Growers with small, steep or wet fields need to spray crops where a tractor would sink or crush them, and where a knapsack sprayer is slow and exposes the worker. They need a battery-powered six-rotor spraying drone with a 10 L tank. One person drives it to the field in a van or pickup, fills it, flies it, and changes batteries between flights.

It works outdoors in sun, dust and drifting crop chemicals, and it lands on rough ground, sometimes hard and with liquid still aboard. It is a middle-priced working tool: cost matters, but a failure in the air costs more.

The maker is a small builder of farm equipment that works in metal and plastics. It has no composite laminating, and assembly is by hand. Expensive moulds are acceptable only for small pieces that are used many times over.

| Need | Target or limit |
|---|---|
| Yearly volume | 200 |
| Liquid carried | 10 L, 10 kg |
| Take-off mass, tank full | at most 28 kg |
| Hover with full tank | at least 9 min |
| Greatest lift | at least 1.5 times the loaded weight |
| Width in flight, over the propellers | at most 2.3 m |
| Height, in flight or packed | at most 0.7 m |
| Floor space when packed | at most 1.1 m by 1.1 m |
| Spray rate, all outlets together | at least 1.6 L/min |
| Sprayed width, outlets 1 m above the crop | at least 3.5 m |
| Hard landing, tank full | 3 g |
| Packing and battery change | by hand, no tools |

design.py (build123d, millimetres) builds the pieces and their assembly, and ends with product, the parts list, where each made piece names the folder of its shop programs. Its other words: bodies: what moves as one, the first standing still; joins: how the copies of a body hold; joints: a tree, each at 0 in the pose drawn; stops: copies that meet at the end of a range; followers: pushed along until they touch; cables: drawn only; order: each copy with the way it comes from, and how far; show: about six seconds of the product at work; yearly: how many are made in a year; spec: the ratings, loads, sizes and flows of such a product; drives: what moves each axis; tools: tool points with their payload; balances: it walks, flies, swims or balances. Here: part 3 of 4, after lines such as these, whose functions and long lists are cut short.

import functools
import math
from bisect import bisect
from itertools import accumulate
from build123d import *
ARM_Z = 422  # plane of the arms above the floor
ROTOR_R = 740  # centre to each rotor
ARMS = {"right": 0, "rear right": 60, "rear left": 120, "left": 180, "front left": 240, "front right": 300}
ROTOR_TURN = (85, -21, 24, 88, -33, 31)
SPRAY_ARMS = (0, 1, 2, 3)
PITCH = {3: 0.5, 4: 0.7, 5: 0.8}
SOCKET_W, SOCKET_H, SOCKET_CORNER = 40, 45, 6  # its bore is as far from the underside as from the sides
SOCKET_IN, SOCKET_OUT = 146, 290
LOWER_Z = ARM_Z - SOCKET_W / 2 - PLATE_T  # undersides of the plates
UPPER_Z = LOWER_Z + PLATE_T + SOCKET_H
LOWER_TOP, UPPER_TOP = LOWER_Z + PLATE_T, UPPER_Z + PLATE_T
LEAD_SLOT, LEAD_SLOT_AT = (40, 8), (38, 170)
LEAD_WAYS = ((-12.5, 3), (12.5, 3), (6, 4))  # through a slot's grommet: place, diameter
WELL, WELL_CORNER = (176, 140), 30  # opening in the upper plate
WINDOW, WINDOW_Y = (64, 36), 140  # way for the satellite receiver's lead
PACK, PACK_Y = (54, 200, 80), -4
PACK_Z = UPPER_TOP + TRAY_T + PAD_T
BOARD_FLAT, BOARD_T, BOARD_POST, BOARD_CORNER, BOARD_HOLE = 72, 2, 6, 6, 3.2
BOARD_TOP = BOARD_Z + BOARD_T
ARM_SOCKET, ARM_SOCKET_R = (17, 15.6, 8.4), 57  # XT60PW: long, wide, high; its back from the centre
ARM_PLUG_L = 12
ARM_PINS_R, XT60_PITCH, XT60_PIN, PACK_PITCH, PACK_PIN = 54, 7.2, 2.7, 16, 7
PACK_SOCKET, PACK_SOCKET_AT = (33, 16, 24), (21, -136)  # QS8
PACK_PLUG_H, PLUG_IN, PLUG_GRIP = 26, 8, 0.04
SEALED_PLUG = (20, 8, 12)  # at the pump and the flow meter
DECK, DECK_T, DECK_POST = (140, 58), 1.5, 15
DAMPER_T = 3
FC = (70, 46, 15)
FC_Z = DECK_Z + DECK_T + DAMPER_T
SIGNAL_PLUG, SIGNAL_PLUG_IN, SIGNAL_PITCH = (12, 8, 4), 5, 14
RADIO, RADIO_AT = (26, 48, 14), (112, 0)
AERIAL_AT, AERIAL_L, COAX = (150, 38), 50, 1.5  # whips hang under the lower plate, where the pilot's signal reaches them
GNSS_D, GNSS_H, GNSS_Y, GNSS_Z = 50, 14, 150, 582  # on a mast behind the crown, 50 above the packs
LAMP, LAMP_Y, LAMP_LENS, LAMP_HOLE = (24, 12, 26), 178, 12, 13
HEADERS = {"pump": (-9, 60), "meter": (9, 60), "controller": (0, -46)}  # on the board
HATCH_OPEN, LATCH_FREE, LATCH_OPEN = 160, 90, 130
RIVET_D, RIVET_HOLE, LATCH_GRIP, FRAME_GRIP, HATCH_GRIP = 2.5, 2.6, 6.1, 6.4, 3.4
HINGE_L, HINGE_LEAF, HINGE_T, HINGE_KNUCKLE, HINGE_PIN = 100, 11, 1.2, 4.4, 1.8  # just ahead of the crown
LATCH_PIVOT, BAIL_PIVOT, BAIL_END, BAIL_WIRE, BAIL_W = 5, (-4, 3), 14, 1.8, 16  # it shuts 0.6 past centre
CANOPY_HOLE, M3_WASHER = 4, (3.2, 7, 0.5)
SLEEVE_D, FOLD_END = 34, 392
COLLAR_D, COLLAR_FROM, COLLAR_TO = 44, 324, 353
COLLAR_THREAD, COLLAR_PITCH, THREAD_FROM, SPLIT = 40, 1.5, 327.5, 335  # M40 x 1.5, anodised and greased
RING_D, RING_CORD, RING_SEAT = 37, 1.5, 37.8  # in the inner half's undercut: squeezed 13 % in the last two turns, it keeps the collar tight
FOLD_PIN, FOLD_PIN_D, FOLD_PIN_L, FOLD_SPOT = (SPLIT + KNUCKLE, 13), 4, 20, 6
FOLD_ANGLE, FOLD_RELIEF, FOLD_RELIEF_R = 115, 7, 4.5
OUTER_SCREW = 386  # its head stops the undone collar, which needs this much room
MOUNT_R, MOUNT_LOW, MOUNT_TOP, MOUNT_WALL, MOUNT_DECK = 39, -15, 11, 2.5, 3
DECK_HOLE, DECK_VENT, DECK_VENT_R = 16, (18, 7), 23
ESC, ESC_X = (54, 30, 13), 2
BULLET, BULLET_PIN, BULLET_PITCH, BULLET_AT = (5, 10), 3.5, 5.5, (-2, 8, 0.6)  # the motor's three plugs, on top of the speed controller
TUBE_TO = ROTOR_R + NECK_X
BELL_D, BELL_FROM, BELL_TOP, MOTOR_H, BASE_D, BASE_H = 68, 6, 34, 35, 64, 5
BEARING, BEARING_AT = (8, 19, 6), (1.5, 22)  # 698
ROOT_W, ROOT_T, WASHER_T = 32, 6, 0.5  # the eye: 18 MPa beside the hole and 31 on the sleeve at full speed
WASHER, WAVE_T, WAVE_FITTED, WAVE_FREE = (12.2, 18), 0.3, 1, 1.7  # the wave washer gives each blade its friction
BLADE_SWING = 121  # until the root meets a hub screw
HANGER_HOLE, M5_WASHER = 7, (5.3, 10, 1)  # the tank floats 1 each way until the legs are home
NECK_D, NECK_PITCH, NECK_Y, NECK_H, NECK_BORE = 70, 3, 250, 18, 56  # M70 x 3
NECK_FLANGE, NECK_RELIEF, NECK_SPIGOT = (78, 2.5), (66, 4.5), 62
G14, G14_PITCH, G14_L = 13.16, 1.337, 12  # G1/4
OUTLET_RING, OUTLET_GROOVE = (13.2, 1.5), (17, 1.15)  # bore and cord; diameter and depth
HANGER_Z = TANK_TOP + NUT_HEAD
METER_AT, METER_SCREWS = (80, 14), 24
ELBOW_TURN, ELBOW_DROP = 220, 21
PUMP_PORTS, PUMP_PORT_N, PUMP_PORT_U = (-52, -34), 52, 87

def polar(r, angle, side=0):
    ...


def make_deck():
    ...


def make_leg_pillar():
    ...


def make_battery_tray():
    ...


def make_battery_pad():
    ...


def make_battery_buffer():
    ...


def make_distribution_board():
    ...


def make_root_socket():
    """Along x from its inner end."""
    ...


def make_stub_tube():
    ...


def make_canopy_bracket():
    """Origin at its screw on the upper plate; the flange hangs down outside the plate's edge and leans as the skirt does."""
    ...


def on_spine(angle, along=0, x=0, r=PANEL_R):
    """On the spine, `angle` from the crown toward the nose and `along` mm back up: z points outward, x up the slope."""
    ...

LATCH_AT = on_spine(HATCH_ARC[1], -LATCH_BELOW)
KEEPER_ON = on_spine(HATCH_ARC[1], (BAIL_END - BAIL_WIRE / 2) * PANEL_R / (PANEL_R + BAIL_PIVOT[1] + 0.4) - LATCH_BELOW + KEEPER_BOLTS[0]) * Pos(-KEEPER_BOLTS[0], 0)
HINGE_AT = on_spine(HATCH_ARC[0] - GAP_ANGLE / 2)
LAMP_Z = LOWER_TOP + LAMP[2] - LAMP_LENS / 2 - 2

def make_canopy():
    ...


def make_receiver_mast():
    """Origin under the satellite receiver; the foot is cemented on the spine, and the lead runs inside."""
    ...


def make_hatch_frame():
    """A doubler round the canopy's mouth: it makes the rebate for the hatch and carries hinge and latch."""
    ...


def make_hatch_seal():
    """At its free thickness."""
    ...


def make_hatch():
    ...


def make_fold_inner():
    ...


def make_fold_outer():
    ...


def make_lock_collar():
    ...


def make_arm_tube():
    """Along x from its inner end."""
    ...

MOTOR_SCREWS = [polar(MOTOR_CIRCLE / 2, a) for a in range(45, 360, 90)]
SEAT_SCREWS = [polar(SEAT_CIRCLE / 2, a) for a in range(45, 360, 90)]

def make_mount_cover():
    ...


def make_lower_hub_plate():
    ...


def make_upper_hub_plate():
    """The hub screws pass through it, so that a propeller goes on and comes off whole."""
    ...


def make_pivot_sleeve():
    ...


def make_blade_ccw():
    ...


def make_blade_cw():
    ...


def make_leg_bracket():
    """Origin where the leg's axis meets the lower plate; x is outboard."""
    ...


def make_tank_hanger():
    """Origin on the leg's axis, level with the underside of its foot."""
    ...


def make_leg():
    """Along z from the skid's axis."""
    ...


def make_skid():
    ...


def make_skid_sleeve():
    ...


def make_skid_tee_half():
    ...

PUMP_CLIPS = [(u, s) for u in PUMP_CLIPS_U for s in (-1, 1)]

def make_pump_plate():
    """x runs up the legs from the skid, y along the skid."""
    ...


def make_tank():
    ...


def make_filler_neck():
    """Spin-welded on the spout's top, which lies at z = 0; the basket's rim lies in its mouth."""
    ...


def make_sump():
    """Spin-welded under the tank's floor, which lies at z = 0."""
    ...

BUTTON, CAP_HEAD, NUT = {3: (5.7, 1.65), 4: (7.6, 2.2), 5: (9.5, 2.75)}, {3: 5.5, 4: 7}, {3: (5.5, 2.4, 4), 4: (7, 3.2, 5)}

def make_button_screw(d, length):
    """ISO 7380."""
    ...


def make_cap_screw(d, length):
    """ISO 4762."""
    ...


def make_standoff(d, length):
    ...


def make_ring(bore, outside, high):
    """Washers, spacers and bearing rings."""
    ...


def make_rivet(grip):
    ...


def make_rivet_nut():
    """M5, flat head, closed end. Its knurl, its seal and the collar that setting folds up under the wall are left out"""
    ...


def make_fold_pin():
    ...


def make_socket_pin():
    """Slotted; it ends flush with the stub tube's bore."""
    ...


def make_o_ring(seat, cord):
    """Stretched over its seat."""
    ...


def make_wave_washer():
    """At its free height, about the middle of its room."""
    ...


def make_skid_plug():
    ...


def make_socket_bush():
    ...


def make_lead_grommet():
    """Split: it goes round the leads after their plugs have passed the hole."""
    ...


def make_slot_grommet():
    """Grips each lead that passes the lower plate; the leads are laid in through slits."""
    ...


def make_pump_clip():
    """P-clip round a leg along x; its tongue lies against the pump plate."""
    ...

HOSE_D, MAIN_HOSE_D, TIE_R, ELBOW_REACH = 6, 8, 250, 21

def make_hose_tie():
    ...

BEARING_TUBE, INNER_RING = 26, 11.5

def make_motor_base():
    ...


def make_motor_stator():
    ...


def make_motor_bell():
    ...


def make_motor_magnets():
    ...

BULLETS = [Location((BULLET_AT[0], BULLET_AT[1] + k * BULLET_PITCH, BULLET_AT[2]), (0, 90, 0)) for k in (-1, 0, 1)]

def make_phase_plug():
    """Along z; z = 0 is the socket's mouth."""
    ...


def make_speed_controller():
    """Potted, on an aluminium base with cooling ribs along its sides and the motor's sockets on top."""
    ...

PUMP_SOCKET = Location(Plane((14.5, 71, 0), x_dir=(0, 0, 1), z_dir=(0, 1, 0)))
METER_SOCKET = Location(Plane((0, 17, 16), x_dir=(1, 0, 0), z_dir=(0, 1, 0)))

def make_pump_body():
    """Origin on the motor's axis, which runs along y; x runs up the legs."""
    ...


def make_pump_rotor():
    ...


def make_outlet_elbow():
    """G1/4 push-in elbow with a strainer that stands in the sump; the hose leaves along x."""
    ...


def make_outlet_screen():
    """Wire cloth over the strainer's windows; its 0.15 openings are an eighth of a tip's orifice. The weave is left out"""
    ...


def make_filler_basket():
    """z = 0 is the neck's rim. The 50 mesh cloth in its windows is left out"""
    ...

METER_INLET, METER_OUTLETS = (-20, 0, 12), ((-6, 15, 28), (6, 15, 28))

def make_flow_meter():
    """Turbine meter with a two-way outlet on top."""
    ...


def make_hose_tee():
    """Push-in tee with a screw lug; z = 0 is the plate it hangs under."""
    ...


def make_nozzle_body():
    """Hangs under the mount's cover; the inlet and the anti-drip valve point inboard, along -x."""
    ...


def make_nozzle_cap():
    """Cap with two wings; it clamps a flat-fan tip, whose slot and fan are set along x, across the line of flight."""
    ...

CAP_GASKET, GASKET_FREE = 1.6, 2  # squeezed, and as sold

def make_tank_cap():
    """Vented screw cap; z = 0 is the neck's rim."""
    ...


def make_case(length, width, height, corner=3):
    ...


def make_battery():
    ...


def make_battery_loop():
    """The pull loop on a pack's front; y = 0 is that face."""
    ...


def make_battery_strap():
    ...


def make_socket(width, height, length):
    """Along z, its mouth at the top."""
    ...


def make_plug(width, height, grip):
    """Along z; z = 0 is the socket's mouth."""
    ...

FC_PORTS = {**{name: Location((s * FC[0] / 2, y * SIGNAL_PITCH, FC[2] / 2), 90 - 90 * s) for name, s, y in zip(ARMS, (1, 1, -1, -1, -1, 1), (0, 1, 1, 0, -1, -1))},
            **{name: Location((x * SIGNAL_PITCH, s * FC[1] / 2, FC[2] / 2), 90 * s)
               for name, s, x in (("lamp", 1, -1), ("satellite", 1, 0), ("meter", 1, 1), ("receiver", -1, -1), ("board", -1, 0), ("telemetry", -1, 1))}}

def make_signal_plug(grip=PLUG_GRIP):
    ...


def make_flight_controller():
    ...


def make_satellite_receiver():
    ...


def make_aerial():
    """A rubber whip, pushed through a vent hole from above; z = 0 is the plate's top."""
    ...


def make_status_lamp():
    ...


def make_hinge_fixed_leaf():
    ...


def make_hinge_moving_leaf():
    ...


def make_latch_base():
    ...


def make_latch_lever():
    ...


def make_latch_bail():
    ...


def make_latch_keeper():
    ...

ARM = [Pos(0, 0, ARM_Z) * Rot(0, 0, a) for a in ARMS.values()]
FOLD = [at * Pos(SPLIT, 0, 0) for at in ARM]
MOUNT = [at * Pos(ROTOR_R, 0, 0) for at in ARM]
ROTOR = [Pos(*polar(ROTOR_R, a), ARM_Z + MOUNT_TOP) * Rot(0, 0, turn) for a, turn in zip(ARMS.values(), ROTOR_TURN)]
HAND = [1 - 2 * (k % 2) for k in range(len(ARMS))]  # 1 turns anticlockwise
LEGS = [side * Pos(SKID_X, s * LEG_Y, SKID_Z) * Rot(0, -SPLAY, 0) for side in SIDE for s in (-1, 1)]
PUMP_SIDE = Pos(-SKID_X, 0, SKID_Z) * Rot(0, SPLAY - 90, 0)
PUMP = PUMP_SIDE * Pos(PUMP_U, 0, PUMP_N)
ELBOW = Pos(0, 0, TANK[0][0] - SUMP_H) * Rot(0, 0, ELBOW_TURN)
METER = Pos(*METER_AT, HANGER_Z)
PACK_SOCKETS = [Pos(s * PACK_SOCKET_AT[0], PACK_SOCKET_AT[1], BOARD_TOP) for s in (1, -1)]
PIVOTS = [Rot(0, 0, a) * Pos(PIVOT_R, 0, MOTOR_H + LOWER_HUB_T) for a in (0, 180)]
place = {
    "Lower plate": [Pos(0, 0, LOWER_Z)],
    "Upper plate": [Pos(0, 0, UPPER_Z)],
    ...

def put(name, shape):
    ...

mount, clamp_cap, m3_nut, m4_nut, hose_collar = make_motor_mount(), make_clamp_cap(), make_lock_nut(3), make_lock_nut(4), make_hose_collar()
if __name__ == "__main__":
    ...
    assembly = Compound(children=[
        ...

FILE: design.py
        *put("Slot grommet", make_slot_grommet()),  # Slot grommet
        *put("Hub spacer", make_standoff(4, SOCKET_H)),  # Hub spacer
        *put("Spacer screw, thread lock", make_button_screw(4, 12)),  # Spacer screw, thread lock
        *put("Root socket", make_root_socket()),  # Root socket
        *put("Socket bush", make_socket_bush()),  # Socket bush
        *put("Stub tube", make_stub_tube()),  # Stub tube
        *put("Socket pin", make_socket_pin()),  # Socket pin
        *put("Socket screw, thread lock", make_button_screw(3, 8)),  # Socket screw, thread lock
        *put("Distribution board", make_distribution_board()),  # Distribution board
        *put("Board spacer", make_ring(3.2, 6, BOARD_POST)),  # Board spacer
        *put("Board screw, thread lock", make_button_screw(3, 16)),  # Board screw, thread lock
        *put("Board nut", m3_nut),  # Board nut
        *put("Arm socket", make_socket(*ARM_SOCKET[1:], ARM_SOCKET[0])),  # Arm socket
        *put("Arm plug", make_plug(*ARM_SOCKET[1:], ARM_PLUG_L)),  # Arm plug
        *put("Battery socket", make_socket(*PACK_SOCKET)),  # Battery socket
        *put("Battery plug", make_plug(*PACK_SOCKET[:2], PACK_PLUG_H)),  # Battery plug
        *put("Deck standoff", make_standoff(3, DECK_POST)),  # Deck standoff
        *put("Deck", make_deck()),  # Deck
        *put("Deck screw, thread lock", make_button_screw(3, 6)),  # Deck screw, thread lock
        *put("Damping pad", make_case(*FC[:2], DAMPER_T)),  # Damping pad
        *put("Flight controller", make_flight_controller()),  # Flight controller
        *put("Signal plug", make_signal_plug()),  # Signal plug
        *put("Status lamp", make_status_lamp()),  # Status lamp
        *put("Radio receiver", make_case(*RADIO)),  # Radio receiver
        *put("Telemetry radio", make_case(*RADIO)),  # Telemetry radio
        *put("Aerial", make_aerial()),  # Aerial
        *put("Receiver mast", make_receiver_mast()),  # Receiver mast
        *put("Satellite receiver", make_satellite_receiver()),  # Satellite receiver
        *put("Battery tray", make_battery_tray()),  # Battery tray
        *put("Tray screw", make_button_screw(3, 12)),  # Tray screw
        *put("Tray nut", m3_nut),  # Tray nut
        *put("Battery pad", make_battery_pad()),  # Battery pad
        *put("Battery buffer", make_battery_buffer()),  # Battery buffer
        *put("Battery", make_battery()),  # Battery
        *put("Battery loop", make_battery_loop()),  # Battery loop
        *put("Battery strap", make_battery_strap()),  # Battery strap
        *put("Canopy bracket", make_canopy_bracket()),  # Canopy bracket
        *put("Canopy", make_canopy()),  # Canopy
        *put("Canopy washer", make_ring(*M3_WASHER)),  # Canopy washer
        *put("Canopy screw, nylon patch", make_button_screw(3, 6)),  # Canopy screw, nylon patch
        *put("Hatch frame", make_hatch_frame()),  # Hatch frame
        *put("Hatch seal", make_hatch_seal()),  # Hatch seal
        *put("Hatch", make_hatch()),  # Hatch
        *put("Hinge fixed leaf", make_hinge_fixed_leaf()),  # Hinge fixed leaf
        *put("Hinge moving leaf", make_hinge_moving_leaf()),  # Hinge moving leaf
        *put("Latch base", make_latch_base()),  # Latch base
        *put("Latch lever", make_latch_lever()),  # Latch lever
        *put("Latch bail", make_latch_bail()),  # Latch bail
        *put("Latch keeper", make_latch_keeper()),  # Latch keeper
        *put("Latch rivet", make_rivet(LATCH_GRIP)),  # Latch rivet
        *put("Frame rivet", make_rivet(FRAME_GRIP)),  # Frame rivet
        *put("Hatch rivet", make_rivet(HATCH_GRIP)),  # Hatch rivet
        *put("Keeper screw", make_button_screw(3, 8)),  # Keeper screw
        *put("Keeper washer", make_ring(*M3_WASHER)),  # Keeper washer
        *put("Keeper nut", m3_nut),  # Keeper nut
        *put("Fold inner", make_fold_inner()),  # Fold inner
        *put("Fold outer", make_fold_outer()),  # Fold outer
        *put("Fold pin", make_fold_pin()),  # Fold pin
        *put("Collar O-ring", make_o_ring(RING_SEAT, RING_CORD)),  # Collar O-ring
        *put("Lock collar", make_lock_collar()),  # Lock collar
        *put("Arm tube", make_arm_tube()),  # Arm tube
        *put("Sleeve screw, thread lock", make_cap_screw(3, 4)),  # Sleeve screw, thread lock
        *put("Motor mount", mount),  # Motor mount
        *put("Front motor mount", mount),  # Front motor mount
        *put("Clamp cap", clamp_cap),  # Clamp cap
        *put("Front clamp cap", clamp_cap),  # Front clamp cap
        *put("Clamp screw, thread lock", make_button_screw(3, 20)),  # Clamp screw, thread lock
        *put("Anti-twist screw, thread lock", make_button_screw(3, 5)),  # Anti-twist screw, thread lock
        *put("Lead grommet", make_lead_grommet()),  # Lead grommet
        *put("Mount cover", make_mount_cover()),  # Mount cover
        *put("Cover screw, thread lock", make_button_screw(3, 8)),  # Cover screw, thread lock
        *put("Speed controller", make_speed_controller()),  # Speed controller
        *put("Phase plug", make_phase_plug()),  # Phase plug
        *put("Motor base", make_motor_base()),  # Motor base
        *put("Motor stator", make_motor_stator()),  # Motor stator
        *put("Motor bearing outer ring", make_ring(INNER_RING + 0.1, *BEARING[1:])),  # Motor bearing outer ring
        *put("Motor bearing inner ring", make_ring(BEARING[0], INNER_RING, BEARING[2])),  # Motor bearing inner ring
        *put("Motor bell", make_motor_bell()),  # Motor bell
        *put("Motor magnets", make_motor_magnets()),  # Motor magnets
        *put("Motor circlip", make_ring(7, 11, 0.9)),  # Motor circlip
        *put("Motor screw, thread lock", make_cap_screw(4, 8)),  # Motor screw, thread lock
        *put("Lower hub plate", make_lower_hub_plate()),  # Lower hub plate
        *put("Hub screw, thread lock", make_cap_screw(3, 10)),  # Hub screw, thread lock
        *put("Pivot sleeve", make_pivot_sleeve()),  # Pivot sleeve
        *put("Blade washer", make_ring(*WASHER, WASHER_T)),  # Blade washer
        *put("Propeller blade CCW", make_blade_ccw()),  # Propeller blade CCW
        *put("Propeller blade CW", make_blade_cw()),  # Propeller blade CW
        *put("Upper hub plate", make_upper_hub_plate()),  # Upper hub plate
        *put("Wave washer", make_wave_washer()),  # Wave washer
        *put("Blade pivot screw, thread lock", make_button_screw(5, 16)),  # Blade pivot screw, thread lock
        *put("Nozzle body", make_nozzle_body()),  # Nozzle body
        *put("Nozzle cap", make_nozzle_cap()),  # Nozzle cap
        *put("Nozzle inlet", make_ring(HOSE_D, 9, 9)),  # Nozzle inlet
        *put("Nozzle collar", hose_collar),  # Nozzle collar
        *put("Nozzle screw", make_button_screw(3, 12)),  # Nozzle screw
        *put("Nozzle nut", m3_nut),  # Nozzle nut
        *put("Hose tie", make_hose_tie()),  # Hose tie
        *put("Leg bracket", make_leg_bracket()),  # Leg bracket
        *put("Leg pillar", make_leg_pillar()),  # Leg pillar
        *put("Bracket screw, thread lock", make_cap_screw(4, 55)),  # Bracket screw, thread lock
        *put("Bracket pinch screw, thread lock", make_cap_screw(4, 25)),  # Bracket pinch screw, thread lock
        *put("Leg", make_leg()),  # Leg
        *put("Skid", make_skid()),  # Skid
        *put("Skid tee half", make_skid_tee_half()),  # Skid tee half
        *put("Tee screw", make_button_screw(3, 14)),  # Tee screw
        *put("Tee nut", m3_nut),  # Tee nut
        *put("Skid sleeve", make_skid_sleeve()),  # Skid sleeve
        *put("Skid plug", make_skid_plug()),  # Skid plug
        *put("Tank", make_tank()),  # Tank
        *put("Filler neck", make_filler_neck()),  # Filler neck
        *put("Filler basket", make_filler_basket()),  # Filler basket
        *put("Sump", make_sump()),  # Sump
        *put("Outlet elbow", make_outlet_elbow()),  # Outlet elbow
        *put("Outlet screen", make_outlet_screen()),  # Outlet screen
        *put("Outlet collar", make_ring(MAIN_HOSE_D, MAIN_HOSE_D + 6, 3)),  # Outlet collar
        *put("Outlet seal", make_o_ring(*OUTLET_RING)),  # Outlet seal
        *put("Tank cap", make_tank_cap()),  # Tank cap
        *put("Cap gasket", make_ring(NECK_BORE, NECK_D - 2, GASKET_FREE)),  # Cap gasket
        *put("Rivet nut", make_rivet_nut()),  # Rivet nut
        *put("Tank washer", make_ring(*M5_WASHER)),  # Tank washer
        *put("Tank screw, thread lock", make_button_screw(5, 16)),  # Tank screw, thread lock
        *put("Tank hanger", make_tank_hanger()),  # Tank hanger
        *put("Hanger pinch screw, thread lock", make_cap_screw(3, 25)),  # Hanger pinch screw, thread lock
        *put("Flow meter", make_flow_meter()),  # Flow meter
        *put("Meter collar", hose_collar),  # Meter collar
        *put("Hose tee", make_hose_tee()),  # Hose tee
        *put("Tee collar", hose_collar),  # Tee collar
        *put("Hose tee screw", make_button_screw(3, 14)),  # Hose tee screw
        *put("Hose tee nut", m3_nut),  # Hose tee nut
        *put("Pump clip", make_pump_clip()),  # Pump clip
        *put("Pump plate", make_pump_plate()),  # Pump plate
        *put("Clip screw", make_button_screw(4, 10)),  # Clip screw
        *put("Clip nut", m4_nut),  # Clip nut
        *put("Pump body", make_pump_body()),  # Pump body
        *put("Pump rotor", make_pump_rotor()),  # Pump rotor
        *put("Sealed plug", make_plug(*SEALED_PLUG)),  # Sealed plug
        *put("Pump screw", make_button_screw(4, 20)),  # Pump screw
        *put("Pump nut", m4_nut),  # Pump nut
    ])


# ---------------------------------------------------------------- the product

def all_of(*names):
    return [f"{name}-{k + 1}" for name in names for k in range(len(place[name]))]


def nth(k, count, *names):
    """The k-th of `count` equal shares of the copies of each piece."""
    return [copy for name in names for n in [len(place[name]) // count] for copy in all_of(name)[k * n:(k + 1) * n]]


def of_arm(k, *names):
    return nth(k, len(ARMS), *names)


def of_nozzle(k, *names):
    return nth(k, len(SPRAY_ARMS), *names) if k in SPRAY_ARMS else []


def spot(frame, x=0, y=0, z=0):
    return [round(v, 3) for v in (frame * Pos(x, y, z)).position]


def way(frame, x=0, y=0, z=0):
    return [round(v, 5) for v in ((frame * Pos(x, y, z)).position - frame.position).normalized()]


def made(folder, material, finish, **more):
    return {"folder": folder, "material": material, "finish": finish, **more}


def unit(name, material, finish, grams, **more):
    return {"bought": name, "material": material, "finish": finish, "grams": grams, **more}


def standard(name, finish="stainless steel"):
    """Screws, nuts and washers are A4 stainless; thread lock also seals them from the aluminium."""
    return {"bought": name, "finish": finish}


def thread(male, d, start, end, pitch=None):
    return {"male": male, "d": d, "pitch": pitch or PITCH[d], "from": list(start), "to": list(end)}


def standoff(d, length, grams):
    return unit(f"hexagon standoff M{d} x {length}, female-female, aluminium", "aluminium", "black anodised", grams, threads=[thread(False, d, (0, 0, z), (0, 0, length / 2)) for z in (0, length)])


ALU, ALU_SHEET, ALU_HARD, NYLON = "aluminium 6061-T6", "aluminium 5052-H32", "aluminium 7075-T6", "PA6-GF30"
BLACK, RED, SILVER, STAINLESS = "black anodised", "#d8202a anodised", "aluminium", "stainless steel"
MOTOR_NAME = "brushless outrunner motor 6215, 180 KV, 44.4 V, 2100 W, sensorless"
PUMP_NAME = "diaphragm pump with DC motor, 48 V 60 W, 3.5 L/min, 0.45 MPa, suppressed"
NOZZLE_NAME = "spray nozzle with anti-drip valve and flat-fan tip 110-015 that turns in its cap, 6 mm push-in"
HINGE_NAME, LATCH_NAME = f"stop hinge 100 x 22 x 1.2, stainless, opens {HATCH_OPEN} degrees", "toggle latch 37 x 18, wire bail, stainless, 150 N"
ELBOW_NAME, CAP_NAME = "push-in elbow G1/4 with 100 mesh strainer and O-ring, 8 mm tube", "vented screw cap M70 x 3 with gasket"
METER_NAME, TEE_NAME = "turbine flow meter 0.3 to 6 L/min, 5 V, with two 6 mm push-in outlets", "push-in tee 6 mm with screw lug"
BATTERY_NAME = "lithium polymer battery 12S 44.4 V 8 Ah 15C, with protection, thermistor and pull loop"

COLLAR_ENDS = ((THREAD_FROM - SPLIT, 0, 0), (0, 0, 0))

pieces = {
    "Lower plate": made("lower_plate", ALU, BLACK),
    "Upper plate": made("upper_plate", ALU, BLACK),
    "Root socket": made("root_socket", "aluminium 6063-T6", BLACK),
    "Stub tube": made("stub_tube", ALU_HARD, BLACK),
    "Distribution board": made("distribution_board", "FR4", "green"),
    "Deck": made("deck", ALU, BLACK),
    "Battery tray": made("battery_tray", ALU_SHEET, BLACK),
    "Battery pad": made("battery_pad", "foam", "black rubber"),
    "Canopy bracket": made("canopy_bracket", ALU_SHEET, BLACK),
    "Canopy": made("canopy", "ASA", "#14171c plastic"),
    "Receiver mast": made("receiver_mast", "ASA", "#14171c plastic"),
    "Hatch frame": made("hatch_frame", "ASA", "#e31e1e plastic"),
    "Hatch seal": made("hatch_seal", "foam", "black rubber"),
    "Hatch": made("hatch", "ASA", "#e31e1e plastic"),
    "Fold inner": made("fold_inner", ALU_HARD, SILVER, threads=[thread(True, COLLAR_THREAD, *COLLAR_ENDS, COLLAR_PITCH)]),
    "Fold outer": made("fold_outer", ALU, SILVER),
    "Lock collar": made("lock_collar", ALU, SILVER, threads=[thread(False, COLLAR_THREAD, *COLLAR_ENDS, COLLAR_PITCH)]),
    "Arm tube": made("arm_tube", ALU_HARD, BLACK),
    "Motor mount": made("motor_mount", ALU, BLACK),
    "Front motor mount": made("motor_mount", ALU, RED),
    "Clamp cap": made("clamp_cap", ALU, BLACK),
    "Front clamp cap": made("clamp_cap", ALU, RED),
    "Mount cover": made("mount_cover", ALU, BLACK),
    "Lower hub plate": made("lower_hub_plate", ALU_HARD, BLACK),
    "Upper hub plate": made("upper_hub_plate", ALU_HARD, BLACK),
    "Pivot sleeve": made("pivot_sleeve", "stainless steel 303", STAINLESS),
    "Propeller blade CCW": made("blade_ccw", NYLON, "#17181c plastic"),
    "Propeller blade CW": made("blade_cw", NYLON, "#17181c plastic"),
    "Leg bracket": made("leg_bracket", ALU, BLACK),
    "Leg pillar": made("leg_pillar", "aluminium 6063-T6", BLACK),
    "Leg": made("leg", ALU, BLACK),
    "Skid": made("skid", ALU, BLACK),
    "Skid tee half": made("skid_tee_half", NYLON, "black plastic"),
    "Skid sleeve": made("skid_sleeve", "foam", "#2a2d2e rubber"),
    "Tank": made("tank", "HDPE", "#f1ebe0 plastic"),
    "Filler neck": made("filler_neck", "HDPE", "#f1ebe0 plastic", threads=[thread(True, NECK_D, (0, 0, NECK_FLANGE[1] + NECK_RELIEF[1]), (0, 0, NECK_H), NECK_PITCH)]),
    "Sump": made("sump", "HDPE", "#f1ebe0 plastic"),
    "Tank hanger": made("tank_hanger", ALU, BLACK),
    "Pump plate": made("pump_plate", ALU, BLACK),

    "Motor base": unit(MOTOR_NAME, "aluminium", BLACK, 45, threads=[thread(False, 4, (*p, 0), (*p, BASE_H)) for p in MOTOR_SCREWS]),
    "Motor stator": unit(MOTOR_NAME, "copper on silicon steel", "copper", 170),
    "Motor bell": unit(MOTOR_NAME, "aluminium and steel", BLACK, 75, threads=[thread(False, 3, (*p, MOTOR_H), (*p, MOTOR_H - 5.7)) for p in SEAT_SCREWS]),
    "Motor magnets": unit(MOTOR_NAME, "neodymium", "nickel", 30),
    "Motor bearing outer ring": unit(MOTOR_NAME, "bearing steel", "steel", 5),
    "Motor bearing inner ring": unit(MOTOR_NAME, "bearing steel", "steel", 2),
    "Motor circlip": unit(MOTOR_NAME, "spring steel", "blackened steel", 0.4),
    "Speed controller": unit("brushless speed controller 80 A, 12S, potted", "potted board on aluminium", "dark grey paint", 48),
    "Phase plug": unit("sleeved bullet plug 3.5 mm, 60 A peak", "gold-plated brass", "black plastic", 0.8),
    "Pump body": unit(PUMP_NAME, "nylon and steel", "black plastic", 310),
    "Pump rotor": unit(PUMP_NAME, "steel and copper", "steel", 90),
    "Battery": unit(BATTERY_NAME, "lithium polymer", "#30343c plastic", 1900),
    "Battery loop": unit(BATTERY_NAME, "webbing", "black fabric", 2),
    "Battery strap": unit("hook-and-loop strap 20 x 450", "webbing", "black fabric", 9, flexible=True),
    "Battery buffer": unit("self-adhesive foam tape 7 x 1.5, 100 long", "foam", "black rubber", 0.2),
    "Battery socket": unit("QS8 board socket, 150 A, 300 A peak", "nylon", "black plastic", 22),
    "Battery plug": unit("QS8-S anti-spark plug, 150 A, 300 A peak", "nylon", "black plastic", 26),
    "Arm socket": unit("XT60PW board socket, 60 A peak", "nylon", "yellow plastic", 4),
    "Arm plug": unit("XT60 plug, 60 A peak", "nylon", "yellow plastic", 4),
    "Flight controller": unit("flight controller 5 V 3 W, twin inertial sensors and barometer, cased", "cased board", "#3a3d44 plastic", 65),
    "Signal plug": unit("keyed signal plug, 1.25 mm pitch", "nylon", "white plastic", 0.4),
    "Sealed plug": unit("sealed keyed plug, three poles, 5 A, IP67", "nylon", "black plastic", 2),
    "Damping pad": unit("self-adhesive gel damping pad 70 x 46 x 3", "silicone", "grey rubber", 9),
    "Satellite receiver": unit("satellite receiver with compass, 5 V 0.5 W, sealed, self-adhesive", "cased board", "white plastic", 32),
    "Radio receiver": unit("radio receiver 2.4 GHz, 5 V 0.3 W, self-adhesive", "cased board", "black plastic", 15),
    "Telemetry radio": unit("telemetry radio 5 V 1 W, self-adhesive", "cased board", "black plastic", 20),
    "Aerial": unit("push-in whip aerial 2.4 GHz, 50 long, on a coaxial lead", "rubber EPDM", "black rubber", 1),
    "Status lamp": unit("LED status lamp 5 V 0.5 W, self-adhesive", "polycarbonate", "white plastic", 9),
    "Nozzle body": unit(NOZZLE_NAME, "acetal", "black plastic", 34),
    "Nozzle cap": unit(NOZZLE_NAME, "acetal", "#0a9a5c plastic", 7),
    "Nozzle inlet": unit(NOZZLE_NAME, "brass", "brass", 3),
    "Nozzle collar": unit(NOZZLE_NAME, "acetal", "blue plastic", 0.2),
    "Outlet elbow": unit(ELBOW_NAME, "acetal", "#14183a plastic", 12, threads=[thread(True, G14, (0, 0, 0), (0, 0, G14_L), G14_PITCH)]),
    "Outlet screen": unit(ELBOW_NAME, "stainless steel mesh", STAINLESS, 0.4),
    "Outlet collar": unit(ELBOW_NAME, "acetal", "blue plastic", 0.3),
    "Outlet seal": unit(ELBOW_NAME, "rubber FKM", "black rubber", 0.2),
    "Filler basket": unit("filler strainer basket dia. 54, 50 mesh", "PP", "white plastic", 8),
    "Tank cap": unit(CAP_NAME, "PP", "black plastic", 24, threads=[thread(False, NECK_D, (0, 0, 3 - NECK_H), (0, 0, 0), NECK_PITCH)]),
    "Cap gasket": unit(CAP_NAME, "rubber EPDM", "black rubber", 2),
    "Flow meter": unit(METER_NAME, "acetal", "black plastic", 35),
    "Meter collar": unit(METER_NAME, "acetal", "blue plastic", 0.2),
    "Hose tee": unit(TEE_NAME, "acetal", "black plastic", 7),
    "Tee collar": unit(TEE_NAME, "acetal", "blue plastic", 0.2),
    "Hose tie": unit("cable tie 3.6 x 200, black", "PA6", "black plastic", 0.7, flexible=True),
    "Pump clip": unit("P-clip 20 mm, band 12 wide, M4", STAINLESS, "blackened steel", 8),
    "Skid plug": unit("ribbed rubber end plug for tube dia. 20 x 1.5", "rubber", "black rubber", 2),
    "Socket bush": unit("open rubber end bush for a 30 bore", "rubber EPDM", "black rubber", 1.8),
    "Lead grommet": unit("split grommet for an 18 hole in 3 mm wall", "rubber EPDM", "black rubber", 0.6),
    "Slot grommet": unit("split oval three-way grommet for a 40 x 8 slot in 2 mm sheet", "rubber EPDM", "black rubber", 1.5),
    "Hinge fixed leaf": unit(HINGE_NAME, STAINLESS, "#e31e1e paint", 16),
    "Hinge moving leaf": unit(HINGE_NAME, STAINLESS, "#e31e1e paint", 14),
    "Latch base": unit(LATCH_NAME, STAINLESS, STAINLESS, 1.5),
    "Latch lever": unit(LATCH_NAME, STAINLESS, STAINLESS, 2.5),
    "Latch bail": unit(LATCH_NAME, STAINLESS, STAINLESS, 1.1),
    "Latch keeper": unit("catch plate for toggle latch, 19 wide, stainless", STAINLESS, STAINLESS, 1.2),
    "Latch rivet": standard(f"RIVET {RIVET_D}x{LATCH_GRIP}", SILVER),
    "Frame rivet": standard(f"RIVET {RIVET_D}x{FRAME_GRIP}", SILVER),
    "Hatch rivet": standard(f"RIVET {RIVET_D}x{HATCH_GRIP}", SILVER),
    "Fold pin": unit("hardened dowel pin 4 m6 x 20, stainless C1, ISO 8734", "hardened stainless steel 420", STAINLESS, 2),
    "Socket pin": unit("slotted spring pin ISO 8752 4 x 6, stainless", STAINLESS, STAINLESS, 0.4),
    "Collar O-ring": standard(f"ORING {RING_D}x{RING_CORD}", "black rubber"),
    "Blade washer": unit("nylon washer 12.2 x 18 x 0.5", "PA6", "black plastic", 0.1),
    "Canopy washer": standard("NYLON M3", "black plastic"),
    "Keeper washer": standard("ISO7089 M3"),
    "Tank washer": standard("ISO7089 M5"),
    "Wave washer": unit("single-wave spring washer 12.2 x 18 x 0.3, free height 1.7, 30 N", "stainless spring steel 301", "blackened steel", 0.3, flexible=True),
    "Rivet nut": unit("blind rivet nut M5, knurled, sealed flat head, closed end, stainless", STAINLESS, STAINLESS, 2.4, threads=[thread(False, 5, (0, 0, -3), (0, 0, -13))]),
    "Hub spacer": standoff(4, SOCKET_H, 3.6),
    "Deck standoff": standoff(3, DECK_POST, 0.8),
    "Board spacer": unit("aluminium spacer M3 x 6, plain", "aluminium", "aluminium", 0.3),
    **{name: standard("ISO10511 M3") for name in ("Board nut", "Tray nut", "Nozzle nut", "Tee nut", "Hose tee nut", "Keeper nut")},
    **{name: standard("ISO10511 M4") for name in ("Clip nut", "Pump nut")},
    **{name: standard("ISO7380 M3x12") for name in ("Nozzle screw", "Tray screw")},
    **{name: standard("ISO7380 M3x14") for name in ("Tee screw", "Hose tee screw")},
    **{name: standard("ISO7380 M3x6") for name in ("Deck screw, thread lock", "Canopy screw, nylon patch")},
    **{name: standard("ISO7380 M3x8") for name in ("Socket screw, thread lock", "Cover screw, thread lock", "Keeper screw")},
    "Clip screw": standard("ISO7380 M4x10"),
    "Anti-twist screw, thread lock": standard("ISO7380 M3x5"),
    "Board screw, thread lock": standard("ISO7380 M3x16"),
    "Clamp screw, thread lock": standard("ISO7380 M3x20"),
    "Spacer screw, thread lock": standard("ISO7380 M4x12"),
    "Pump screw": standard("ISO7380 M4x20"),
    "Bracket screw, thread lock": standard("ISO4762 M4x55"),
    "Sleeve screw, thread lock": standard("ISO4762 M3x4"),
    **{name: standard("ISO7380 M5x16") for name in ("Tank screw, thread lock", "Blade pivot screw, thread lock")},
    "Hub screw, thread lock": standard("ISO4762 M3x10"),
    "Hanger pinch screw, thread lock": standard("ISO4762 M3x25"),
    "Motor screw, thread lock": standard("ISO4762 M4x8"),
    "Bracket pinch screw, thread lock": standard("ISO4762 M4x25"),
}

UP, UNDER = [0, 0, 1], [0, 0, -1]
MOUNTS, CLAMP_CAPS = all_of("Motor mount", "Front motor mount"), all_of("Clamp cap", "Front clamp cap")
BLADES = [nth(k // 2, 3, "Propeller blade CCW" if HAND[k] > 0 else "Propeller blade CW") for k in range(len(ARMS))]
MOTOR_FIXED = ("Motor base", "Motor stator", "Motor bearing outer ring")
MOTOR_TURNING = ("Motor bell", "Motor magnets", "Motor bearing inner ring", "Motor circlip")
NOZZLE_PARTS = ("Nozzle body", "Nozzle cap", "Nozzle inlet", "Nozzle collar")
NAMES = list(ARMS)
UNSCREWED, SLID_BACK = 360 * (SPLIT - THREAD_FROM) / COLLAR_PITCH, OUTER_SCREW - CAP_HEAD[3] / 2 - COLLAR_TO  # the collar: degrees until it leaves its thread, and its whole way


def step(copies, start, travel=40, **more):
    return {"put": copies, "from": start, "travel": travel, **more}


def parked(k):
    """The propeller's hub across its arm, both blades laid back along the tube, the collar undone."""
    name = NAMES[k % len(ARMS)]
    return {f"{name} rotor": HAND[k % len(ARMS)] * ((ARMS[name] + 90 - ROTOR_TURN[k % len(ARMS)]) % 360), f"{name} blade 1": 90, f"{name} blade 2": -90, f"{name} collar.slide": SLID_BACK}


PARKED = {joint: to for k in range(len(ARMS)) for joint, to in parked(k).items()}
bodies = {"frame": ["Lower plate-1"],
          "hatch": ["Hatch-1", "Hinge moving leaf-1", "Latch keeper-1", *all_of("Hatch rivet", "Keeper screw", "Keeper washer", "Keeper nut")], "latch lever": ["Latch lever-1"], "latch bail": ["Latch bail-1"], "pump rotor": ["Pump rotor-1"]}
joints, stops, drives, joins, arm_steps = [], [], [], [], []
for k, name in enumerate(ARMS):
    n, out, inward = k + 1, way(ARM[k], 1), way(ARM[k], -1)
    inner_screw, outer_screw = of_arm(k, "Sleeve screw, thread lock")
    bodies[f"{name} arm"] = [MOUNTS[k], CLAMP_CAPS[k], outer_screw, *of_nozzle(k, *NOZZLE_PARTS, "Nozzle screw", "Nozzle nut"),
                             *of_arm(k, "Fold outer", "Fold pin", "Arm tube", "Phase plug", "Clamp screw, thread lock", "Anti-twist screw, thread lock", "Lead grommet", "Mount cover", "Cover screw, thread lock", "Speed controller", "Motor screw, thread lock", *MOTOR_FIXED)]
    bodies[f"{name} collar"] = [f"Lock collar-{n}"]
    bodies[f"{name} rotor"] = of_arm(k, *MOTOR_TURNING, "Lower hub plate", "Hub screw, thread lock", "Pivot sleeve", "Blade washer", "Upper hub plate", "Wave washer", "Blade pivot screw, thread lock")
    # The collar presses the split faces together, and so holds an arm open only; folded, it has just the friction of its pin.
    # The collar is captive on the outer sleeve, where it turns and slides, and folds with it; its thread is on the inner half.
    joints += [
        {"name": f"{name} fold", "type": "hinge", "on": "frame", "moves": f"{name} arm", "at": spot(ARM[k], *FOLD_PIN), "axis": UP, "range": [0, FOLD_ANGLE],
         "after": {**parked(k), **parked(k + 1), f"{NAMES[n % len(ARMS)]} fold": 80}, "holds_by": [f"Fold outer-{n}", f"Fold inner-{n}"]},
        {"name": f"{name} collar", "type": "turn-slide", "on": f"{name} arm", "moves": f"{name} collar", "at": spot(FOLD[k]), "axis": out, "range": {"slide": [0, SLID_BACK], "turn": [0, UNSCREWED]},
         "holds_by": [f"Collar O-ring-{n}", f"Lock collar-{n}"]},
        {"name": f"{name} rotor", "type": "hinge", "on": f"{name} arm", "moves": f"{name} rotor", "at": spot(ROTOR[k]), "axis": [0, 0, HAND[k]]}]
    stops += [{"joint": f"{name} fold", "at": at, "between": [f"Fold outer-{n}", f"Fold inner-{n}"]} for at in (0, FOLD_ANGLE)]
    stops += [{"joint": f"{name} collar.slide", "at": at, "between": [f"Lock collar-{n}", other]} for at, other in ((0, f"Fold outer-{n}"), (SLID_BACK, outer_screw))]
    drives += [{"joint": f"{name} rotor", "by": [f"Motor stator-{n}", f"Motor magnets-{n}"], "rated": 1.5, "peak": 2.5, "speed": 6500 * 6}]
    for b, copy in enumerate(BLADES[k]):
        bodies[f"{name} blade {b + 1}"] = [copy]
        joints += [{"name": f"{name} blade {b + 1}", "type": "hinge", "on": f"{name} rotor", "moves": f"{name} blade {b + 1}", "at": spot(ROTOR[k] * PIVOTS[b]), "axis": UP,
                    "range": [-BLADE_SWING, BLADE_SWING], "holds_by": [of_arm(k, "Blade washer")[2 * b + 1], copy]}]
    joins += [[f"Stub tube-{n}", f"Root socket-{n}", "glue"], [f"Stub tube-{n}", f"Fold inner-{n}", "glue"], [f"Fold pin-{n}", f"Fold outer-{n}", "press"], [f"Arm tube-{n}", f"Fold outer-{n}", "glue"],
              [f"Socket pin-{n}", f"Root socket-{n}", "press"], [f"Socket bush-{n}", f"Root socket-{n}", "press"], [CLAMP_CAPS[k], f"Arm tube-{n}", "clamp"], [f"Speed controller-{n}", f"Mount cover-{n}", "glue"],
              [f"Arm socket-{n}", "Distribution board-1", "solder"], [f"Arm plug-{n}", f"Arm socket-{n}", "press"], *[[plug, f"Speed controller-{n}", "press"] for plug in of_arm(k, "Phase plug")]]
    cover = [{"put": [f"Mount cover-{n}"]}]
    if k in SPRAY_ARMS:
        cover += [step(of_nozzle(k, *NOZZLE_PARTS), UNDER), step(of_nozzle(k, "Nozzle screw"), UNDER), step(of_nozzle(k, "Nozzle nut"), UP)]
    arm_steps += [
        {"group": f"{name} cover", "steps": [*cover, step([f"Speed controller-{n}"], UP), step(of_arm(k, "Phase plug"), out, 35)]},
        {"group": f"{name} drive", "steps": [{"put": [MOUNTS[k]]}, step([f"Lead grommet-{n}"], inward, 45), step(of_arm(k, *MOTOR_FIXED, *MOTOR_TURNING), UP), step(of_arm(k, "Motor screw, thread lock"), UNDER),
                                             step([f"@{name} cover"], UNDER), step(of_arm(k, "Cover screw, thread lock"), UNDER)]},
        {"group": f"{name} arm", "steps": [
            {"put": [f"Fold inner-{n}"]}, step([f"Collar O-ring-{n}"], out, 25), step([f"Fold outer-{n}"], out, 20), step([f"Fold pin-{n}"], UP), step([f"Lock collar-{n}"], out, 75),
            step([f"Stub tube-{n}"], inward, 45), step([f"Arm tube-{n}"], out, 50), step([inner_screw, outer_screw], UNDER), step([f"Root socket-{n}"], inward, 80), step([f"Socket pin-{n}"], UNDER),
            step([f"Socket bush-{n}"], inward, 20), step([f"@{name} drive"], out, 50),
            step([CLAMP_CAPS[k]], UNDER, 20), step(of_arm(k, "Clamp screw, thread lock", "Anti-twist screw, thread lock"), UNDER)]},
        step([f"@{name} arm"], UP, 60), step(nth(k, 2 * len(ARMS), "Socket screw, thread lock"), UNDER)]

joints += [
    {"name": "hatch", "type": "hinge", "on": "frame", "moves": "hatch", "at": spot(HINGE_AT, z=HINGE_KNUCKLE / 2), "axis": [-1, 0, 0], "range": [0, HATCH_OPEN], "after": {"latch lever": LATCH_FREE}, "holds_by": ["Latch bail-1", "Latch keeper-1"]},
    {"name": "latch lever", "type": "hinge", "on": "frame", "moves": "latch lever", "at": spot(LATCH_AT, z=LATCH_PIVOT), "axis": [-1, 0, 0], "range": [0, LATCH_OPEN], "holds_by": ["Latch bail-1", "Latch keeper-1"]},
    {"name": "latch bail", "type": "hinge", "on": "latch lever", "moves": "latch bail", "at": spot(LATCH_AT, BAIL_PIVOT[0], 0, BAIL_PIVOT[1]), "axis": [1, 0, 0], "range": [0, 170]},
    {"name": "pump", "type": "hinge", "on": "frame", "moves": "pump rotor", "at": spot(PUMP), "axis": [0, 1, 0]}]
stops += [{"joint": "hatch", "at": 0, "between": ["Hatch-1", "Hatch seal-1"]}, {"joint": "hatch", "at": HATCH_OPEN, "between": ["Hinge moving leaf-1", "Hinge fixed leaf-1"]}]
drives += [{"joint": "pump", "by": ["Pump body-1", "Pump rotor-1"], "rated": 0.15, "peak": 0.4, "speed": 3000 * 6}]

# glue is epoxy on the tubes, heat-conducting silicone under the speed controllers, solvent cement under the hatch frame and the mast, and the parts' own adhesive film elsewhere.
# weld is a spin weld, crimp the setting of a rivet nut, a plug's press the grip of its contacts, and a strap's tie its hook-and-loop lap
joins += [*[[copy, "Canopy-1", "glue"] for copy in all_of("Hatch frame", "Hatch seal", "Receiver mast")], ["Satellite receiver-1", "Receiver mast-1", "glue"],
          ["Sealed plug-1", "Pump body-1", "press"], ["Sealed plug-2", "Flow meter-1", "press"], *[[aerial, "Lower plate-1", "press"] for aerial in all_of("Aerial")],
          ["Sump-1", "Tank-1", "weld"], ["Filler neck-1", "Tank-1", "weld"], *[[foam, "Battery tray-1", "glue"] for foam in all_of("Battery pad", "Battery buffer")],
          ["Damping pad-1", "Deck-1", "glue"], ["Flight controller-1", "Damping pad-1", "glue"],
          ["Radio receiver-1", "Upper plate-1", "glue"], ["Telemetry radio-1", "Upper plate-1", "glue"], ["Status lamp-1", "Lower plate-1", "glue"],
          *[[plug, "Flight controller-1", "press"] for plug in all_of("Signal plug")], *[[nut, "Tank-1", "crimp"] for nut in all_of("Rivet nut")],
          *[[strap, held, "tie"] for strap in all_of("Battery strap") for held in ("Battery tray-1", *all_of("Battery"))],
          *[[f"Battery socket-{n}", "Distribution board-1", "solder"] for n in (1, 2)], *[[f"Battery plug-{n}", f"Battery socket-{n}", "press"] for n in (1, 2)],
          *[[f"Hose tie-{k + 1}", f"Root socket-{k + 1}", "tie"] for k in SPRAY_ARMS], *[[clip, f"Leg-{3 + (s < 0)}", "clamp"] for clip, (_, s) in zip(all_of("Pump clip"), PUMP_CLIPS)]]
for k in range(len(LEGS)):
    n, skid = k + 1, f"Skid-{k // 2 + 1}"
    joins += [[f"Leg bracket-{n}", f"Leg-{n}", "clamp"], [f"Tank hanger-{n}", f"Leg-{n}", "clamp"], [f"Skid tee half-{2 * n}", f"Leg-{n}", "clamp"],  # the same two screws squeeze the tee on its skid
              [f"Skid sleeve-{n}", skid, "press"], [f"Skid plug-{n}", skid, "press"]]

FOOT = [way(LEGS[k], z=-1) for k in (0, 2)]  # down the legs: right, left
OUTBOARD = [way(LEGS[k], 1) for k in (0, 2)]
INBOARD = [way(LEGS[k], -1) for k in (0, 2)]


def singly(name, start=(0, 0, 1), travel=30):
    """Each copy along its own axis."""
    return [step([copy], way(at, *start), travel) for copy, at in zip(all_of(name), place[name])]


def propeller(k):
    """Built aside from blades that are paired by weight, and balanced on its hub before it goes on the motor."""
    washers, name = of_arm(k, "Blade washer"), f"{NAMES[k]} propeller"
    return [{"group": name, "steps": [{"put": of_arm(k, "Lower hub plate")}, step(of_arm(k, "Pivot sleeve"), UP), step(washers[::2], UP), step(BLADES[k], UP), step(washers[1::2], UP),
                                      step(of_arm(k, "Wave washer"), UP), step(of_arm(k, "Upper hub plate"), UP), step(of_arm(k, "Blade pivot screw, thread lock"), UP)]},
            step([f"@{name}"], UP), step(of_arm(k, "Hub screw, thread lock"), UP)]


order = [
    {"put": ["Lower plate-1"]}, step(all_of("Slot grommet"), UP), step(all_of("Aerial"), UP, 60), step(all_of("Hub spacer"), UP), step(nth(0, 2, "Spacer screw, thread lock"), UNDER),
    *[step(nth(k, 2, "Hose tee", "Tee collar"), UNDER) for k in (0, 1)], step(all_of("Hose tee screw"), UNDER), step(all_of("Hose tee nut"), UP),
    {"group": "board", "steps": [{"put": ["Distribution board-1"]}, step(all_of("Arm socket", "Battery socket"), UP)]},
    step(all_of("Board screw, thread lock"), UNDER), step(all_of("Board spacer"), UP), step(["@board"], UP), step(all_of("Deck standoff", "Board nut"), UP), step(["Deck-1"], UP), step(all_of("Deck screw, thread lock"), UP),
    step(["Damping pad-1"], UP), step(["Flight controller-1"], UP), step(["Status lamp-1"], UP), *arm_steps, *singly("Arm plug", travel=12), *singly("Signal plug", (1, 0, 0), 8),
    {"group": "upper plate", "steps": [{"put": ["Upper plate-1"]}, step(["Battery tray-1"], UP), step(all_of("Tray screw"), UP), step(all_of("Tray nut"), UNDER), step(["Battery pad-1"], [0, -0.6, 0.8], 110),
                                       *singly("Battery buffer", travel=10), step(["Radio receiver-1", "Telemetry radio-1"], UP)]},
    step(all_of("Leg pillar"), UP, 60), step(["@upper plate"], UP), step(nth(1, 2, "Socket screw, thread lock"), UP), step(all_of("Canopy bracket"), UP), step(nth(1, 2, "Spacer screw, thread lock"), UP),
    # The hangers' screws stay slack until the brackets are screwed to the hub, so that the tank follows the legs.
    {"group": "gear", "steps": [{"put": ["Tank-1"]}, step(["Sump-1"], UNDER), step(["Filler neck-1"], UP), step(all_of("Rivet nut"), UP), step(all_of("Tank hanger"), UP), step(all_of("Flow meter", "Meter collar"), UP),
                                step(all_of("Tank washer"), UP), step(all_of("Tank screw, thread lock"), UP), step(all_of("Outlet elbow", "Outlet screen", "Outlet collar", "Outlet seal"), UNDER, 45),
                                step(["Filler basket-1"], UP, 55), step(all_of("Tank cap", "Cap gasket"), UP),
                                *[move for k in (0, 1) for move in (step(nth(k, 2, "Leg"), FOOT[k], 150), step(nth(k, 2, "Leg bracket"), [-v for v in FOOT[k]]))], *singly("Bracket pinch screw, thread lock")]},
    step(["@gear"], UNDER, 60), step(all_of("Bracket screw, thread lock"), UP, 65), *singly("Hanger pinch screw, thread lock"),
    step(all_of("Pump clip")[2:], FOOT[1], 160), step(all_of("Pump clip")[:2], FOOT[1], 120), step(["Pump plate-1"], OUTBOARD[1]), step(all_of("Clip screw"), OUTBOARD[1]), step(all_of("Clip nut"), INBOARD[1], 15),
    step(all_of("Pump body", "Pump rotor"), OUTBOARD[1]), step(all_of("Pump screw"), OUTBOARD[1]), step(all_of("Pump nut"), INBOARD[1], 15), *singly("Sealed plug", travel=15),
    *[move for k in (0, 1) for move in (step(nth(k, 2, "Skid tee half")[::2], OUTBOARD[k], 20), step([f"Skid-{k + 1}"], INBOARD[k], 25), step(nth(k, 2, "Skid tee half")[1::2], INBOARD[k], 20),
                                        step(nth(k, 2, "Tee screw"), OUTBOARD[k], 20), step(nth(k, 2, "Tee nut"), INBOARD[k], 15))],
    *singly("Skid sleeve", (1, 0, 0), 175), *singly("Skid plug"), {"put": all_of("Hose tie"), "in_place": "tied"},
    *[{"put": nth(k, 2, "Battery", "Battery loop"), "turn": {"at": [0, PACK_Y + PACK[1] / 2, PACK_Z + PACK[2] / 2], "axis": [-1, 0, 0], "angle": 3}, "path": [[0, -30, 1], [0, 0, 100]]} for k in (0, 1)],
    {"put": all_of("Battery strap"), "in_place": "tied"}, step(all_of("Battery plug"), UP),
    {"group": "hatch", "steps": [{"put": ["Hatch-1"]}, step(all_of("Hinge fixed leaf", "Hinge moving leaf"), way(HINGE_AT, z=1)), *singly("Hatch rivet", (0, 0, -1)),
                                 step(["Latch keeper-1"], way(KEEPER_ON, z=1)), *singly("Keeper screw"), *singly("Keeper washer"), *singly("Keeper nut")]},
    {"group": "canopy", "steps": [{"put": ["Canopy-1"]}, step(["Hatch frame-1"], way(on_spine(30), z=1)), step(["Hatch seal-1"], way(on_spine(30), z=1)), step(["@hatch"], way(on_spine(30), z=1)),
                                  {"put": all_of("Latch base", "Latch lever", "Latch bail"), "path": [[3 * v for v in way(LATCH_AT, 1, 0, 0.1)], [20 * v for v in way(LATCH_AT, z=1)]]},
                                  *singly("Frame rivet", (0, 0, -1)), *singly("Latch rivet", (0, 0, -1)), step(["Receiver mast-1"], UP), step(["Satellite receiver-1"], UP)]},
    step(["@canopy"], UP, 170), *singly("Canopy washer"), *singly("Canopy screw, nylon patch"), *[move for k in range(len(ARMS)) for move in propeller(k)],
]


# ---------------------------------------------------------------- leads and hoses

def lead(d, finish, *corners, arm=None, sweep=3.3):
    """Runs from corner to corner and rounds each with `sweep` diameters of radius, or as much as there is room for. What lies beyond the fold moves with `arm`."""
    corners = [Vector(c) for c in corners]
    legs = [b - a for a, b in zip(corners, corners[1:])]
    want = [0, *(sweep * d * math.tan(math.radians(a.get_angle(b)) / 2) for a, b in zip(legs, legs[1:])), 0]
    room = [min(1, leg.length / max(a + b, 1e-6)) for leg, a, b in zip(legs, want, want[1:])]
    cut = [w * min(room[max(k - 1, 0):k + 1]) for k, w in enumerate(want)]
    through = []
    for k, leg in enumerate(legs):
        along = leg.normalized()
        for point in (corners[k] + along * cut[k], corners[k + 1] - along * cut[k + 1]):
            if not through or (point - Vector(through[-1][1])).length > 0.5:
                through.append([f"{arm} arm" if arm and math.hypot(point.X, point.Y) > SPLIT else "frame", [round(v, 2) for v in point], [round(v, 4) for v in along]])
    return {"d": d, "finish": finish, "through": through}


def path(frame, *points):
    return [spot(frame, *p) for p in points]


def across_fold(y, z):
    turns = [(SLACK[1] + n * COIL_STEP, *polar(COIL_R, math.degrees(math.atan2(z, y)) + 90 * n)) for n in range(1, 8)]
    return [*[(r, y, z) for r in SLACK], *turns, (SLACK[1] + 8 * COIL_STEP, y, z)]


def from_controller(socket, run=14):
    return path(Pos(0, 0, FC_Z) * FC_PORTS[socket], *[(SIGNAL_PLUG[0] - SIGNAL_PLUG_IN + x, 0, 0) for x in (0, run)])


PLUS, MINUS, SIGNAL, HOSE = "#c8202a rubber", "black rubber", "#202226 rubber", "clear"
PACK_LEAD, POWER_LEAD, PHASE_LEAD, PUMP_LEAD, SIGNAL_LEAD = 6, 4.5, 3, 3, 2.5  # over the insulation: 8 AWG, 12 AWG in a braided sleeve, 14 and 18 AWG, and screened multicore
LANE = 4.6  # off the tube's axis; nothing crosses its bore
ESC_FACE, PHASE_TURN = ROTOR_R + ESC_X - ESC[0] / 2, -7.5  # the phase leads loop about this y, so that the cover can be lowered to unplug them
SLACK, COIL_R, COIL_STEP = (SOCKET_OUT + 10, FOLD_END + 10), 12, 24  # the leads lie loose across the fold; two turns in the outer tube give the 30 that it draws
PORT_Z, LOFT_Z, HOSE_Z = FC_Z + FC[2] / 2, UPPER_TOP + 8, -(SOCKET_W + HOSE_D) / 2 - 0.2

# Rails
#   44.4 V: two 12S 8 Ah packs in parallel on anti-spark plugs (150 A, 300 A peak), which together are the main switch; 8 AWG leads to the varnished distribution board, where each pack has a 125 A fuse and an ideal diode, so that a dead one can't drain the other.
#     72 A in the hover. A shunt for each pack measures its current. By them the flight controller counts the charge and limits the sum to 190 A, for seconds, which is enough to lift 1.8 times the loaded weight.
#     It also holds each pack to the 120 A that it gives at 15C. If one pack drops out, it stops the pump and lands at once on the other.
#   5 V 3 A: step-down converter on that board; feeds the flight controller, which passes it on to its sensors and radios.
# Loads and inputs
#   six rotor motors, 12 A in the hover, 47 A peak: each has a 60 A fuse on the board, a 12 AWG pair on an XT60 plug, an 80 A speed controller in its mount, three 14 AWG phase leads on bullet plugs and a throttle lead from the flight controller.
#   pump, 1.4 A: fuse, transistor and freewheel diode on the board, pulsed by the flight controller over the board lead; an 18 AWG pair runs down to its sealed plug.
#   flow meter: a 5 V pair from the board, behind a resistor that holds a short to 0.23 A and a resetting fuse, and a pulse lead to the flight controller; all three end in a sealed plug.
#   satellite receiver, radio receiver, telemetry radio, status lamp: one multicore each from the flight controller. The receiver has an aerial on each side, the telemetry radio one. Pack voltage and current are read over the board lead.
#   There are no brakes or encoders. Loss of the radio link, low charge or an empty tank stops the pump alone: the flight controller hovers, flies home and lands, or without a satellite fix sinks where it is.
#   Only the transmitter's guarded stop switch cuts the motors.
cables = []
for k, name in enumerate(ARMS):
    plug, plug_z = ARM_SOCKET_R + ARM_SOCKET[0] + ARM_PLUG_L, BOARD_TOP + ARM_SOCKET[2] / 2 - ARM_Z
    for s, colour in ((1, PLUS), (-1, MINUS)):
        cables.append(lead(POWER_LEAD, colour, *path(ARM[k], (plug, s * XT60_PITCH / 2, plug_z), (plug + 8, s * XT60_PITCH / 2, plug_z), (plug + 26, s * 16, -LANE), (SOCKET_IN - 14, s * LANE, -LANE),
                                                     *across_fold(s * LANE, -LANE), (ESC_FACE, s * LANE, -LANE)), arm=name))
    cables.append(lead(SIGNAL_LEAD, SIGNAL, *from_controller(name), *path(ARM[k], (plug + 4, -LANE, LANE), *across_fold(-LANE, LANE), (TUBE_TO - 30, -LANE, LANE),
                                                                         (TUBE_TO - 5, 0, 2), (TUBE_TO + 6, 0, 2), (ESC_FACE - 8, 0, -LANE), (ESC_FACE, 0, -LANE)), arm=name))
    for y, at in zip((LANE, 0, -LANE), BULLETS):
        x, lane, z = spot(at, z=BULLET[1])
        r = lane - PHASE_TURN
        cables.append(lead(PHASE_LEAD, MINUS, *path(MOUNT[k], (-DECK_VENT_R, y, MOUNT_TOP), (-DECK_VENT_R, y, z), (BULLET_AT[0], PHASE_TURN - r, z), (x + r, PHASE_TURN - r, z), (x + r, lane, z), (x, lane, z)), arm=name, sweep=r / PHASE_LEAD))

for at in PACK_SOCKETS:
    for s, colour in ((1, PLUS), (-1, MINUS)):
        x, y, z = spot(at, s * PACK_PITCH / 2, 0, PACK_SOCKET[2] + PACK_PLUG_H)
        cables.append(lead(PACK_LEAD, colour, (x, PACK_Y - PACK[1] / 2, z + 30), (x, y, z + 30), (x, y, z)))

cables += [
    lead(SIGNAL_LEAD, SIGNAL, *from_controller("board", -HEADERS["controller"][1] - 30), (*HEADERS["controller"], BOARD_TOP)),
    lead(SIGNAL_LEAD, SIGNAL, *from_controller("lamp", 80), (0, LAMP_Y - 22, LAMP_Z - 4), (0, LAMP_Y - LAMP[1] / 2, LAMP_Z - 4)),
    lead(SIGNAL_LEAD, SIGNAL, *from_controller("satellite"), (0, WELL[1] / 2, UPPER_Z - 5), (0, WINDOW_Y - 8, UPPER_Z - 5), (0, WINDOW_Y - 8, LOFT_Z + 3), (70, 118, LOFT_Z + 3), (70, 165, LOFT_Z + 3),  # slack to lift the canopy
         (0, GNSS_Y, LOFT_Z + 3), (0, GNSS_Y, GNSS_Z)),
    *[lead(COAX, SIGNAL, (x, y * RADIO[1] / 2, LOFT_Z), (x, y * down, LOFT_Z), (math.copysign(76, x), y * down, LOFT_Z), (math.copysign(76, x), y * down, UPPER_Z - 8), (s * 100, y * down, UPPER_Z - 8),
           (s * AERIAL_AT[0], y * AERIAL_AT[1], UPPER_Z - 8), (s * AERIAL_AT[0], y * AERIAL_AT[1], LOWER_TOP + 3))
      for x, down, s, y in ((6 - RADIO_AT[0], 48, 1, 1), (-6 - RADIO_AT[0], 38, -1, 1), (RADIO_AT[0] + 8, 52, 1, -1))],
    *[lead(SIGNAL_LEAD, SIGNAL, *from_controller(radio), (s * 60, -44, PORT_Z), (s * 80, -44, UPPER_TOP + 6), (s * RADIO_AT[0], -44, UPPER_TOP + 6), (s * RADIO_AT[0], -RADIO[1] / 2, UPPER_TOP + 6))
      for s, radio in ((-1, "receiver"), (1, "telemetry"))]]

SLOT_Y, OVER_PLATE, METER_BACK, METER_LEADS = LEAD_SLOT_AT[1], LOWER_TOP + 18, *spot(METER * METER_SOCKET, z=SEALED_PLUG[2])[1:]
PULSE_X, PULSE_LEAD = LEAD_WAYS[2][0] - LEAD_SLOT_AT[0], LEAD_WAYS[2][1]
for s, colour, (off, _) in zip((-1, 1), (MINUS, PLUS), LEAD_WAYS):
    (x, y), slot = HEADERS["pump"], off - LEAD_SLOT_AT[0]
    cables.append(lead(PUMP_LEAD, colour, (x + 2 * s, y, BOARD_TOP), (x + 2 * s, y, OVER_PLATE + 2), (slot, 110, OVER_PLATE), (slot, SLOT_Y, OVER_PLATE), (slot, SLOT_Y, LOWER_Z - 12), (-54 + 8 * s, SLOT_Y, 325),
                       (-110, 140 + 2 * s, 285), (-205, 112 + 2 * s, 318), (-262, 108 + 2 * s, 285), (-266, 106 + 2 * s, 225), *path(PUMP * PUMP_SOCKET, (3 * s, 0, SEALED_PLUG[2] + 22 + 2 * s), (3 * s, 0, SEALED_PLUG[2])), sweep=12))
    (x, y), slot = HEADERS["meter"], off + LEAD_SLOT_AT[0]
    cables.append(lead(PUMP_LEAD, colour, (x + 1.5 * s, y, BOARD_TOP), (x + 1.5 * s, y, OVER_PLATE + 2), (slot, 110, OVER_PLATE), (slot, SLOT_Y, OVER_PLATE), (slot, SLOT_Y, LOWER_Z - 12), (28 + 11 * s, SLOT_Y, METER_LEADS),
                       (METER_AT[0] + 7.5 * s, 110, METER_LEADS), (METER_AT[0] + 7.5 * s, METER_BACK, METER_LEADS), sweep=12))
cables.append(lead(PULSE_LEAD, SIGNAL, *from_controller("meter", 50), (PULSE_X, 125, PORT_Z), (PULSE_X, SLOT_Y, PORT_Z - 6), (PULSE_X, SLOT_Y, LOWER_Z - 12), (-62, SLOT_Y, 310), (-66, 125, 310), (-32, 120, 366), (42, 120, 366),
                   (METER_AT[0], 100, METER_LEADS), (METER_AT[0], METER_BACK, METER_LEADS), sweep=15))

pump_port = lambda y, *runs: path(PUMP_SIDE, *[(PUMP_PORT_U - run, y, PUMP_PORT_N) for run in runs])
cables += [
    lead(MAIN_HOSE_D, HOSE, *path(ELBOW, (ELBOW_REACH - 12, 0, -ELBOW_DROP), (ELBOW_REACH + 12, 0, -ELBOW_DROP)), (-120, -50, 15), (-205, -52, 34), *pump_port(PUMP_PORTS[0], 20, -12), sweep=25),
    lead(MAIN_HOSE_D, HOSE, *pump_port(PUMP_PORTS[1], -12, 32), (-205, 20, 84), (-180, 100, 185), (-160, 140, 288), (-125, 105, 324), (-70, METER_AT[1], HANGER_Z + METER_INLET[2]), spot(METER, METER_INLET[0] + 12, 0, METER_INLET[2]), sweep=25)]
TAUT, SAGGING = ((FOLD_END + 10, 0, -26), (450, 0, -19), (560, 0, -30)), ((FOLD_END + 10, 0, -35), (520, 0, -52))  # under the right arm, and under the others
RISES = (((92, 82, 372), (20, 76, 384), (30, 117, 394)), ((106, 72, 394), (20, 95, 396)))
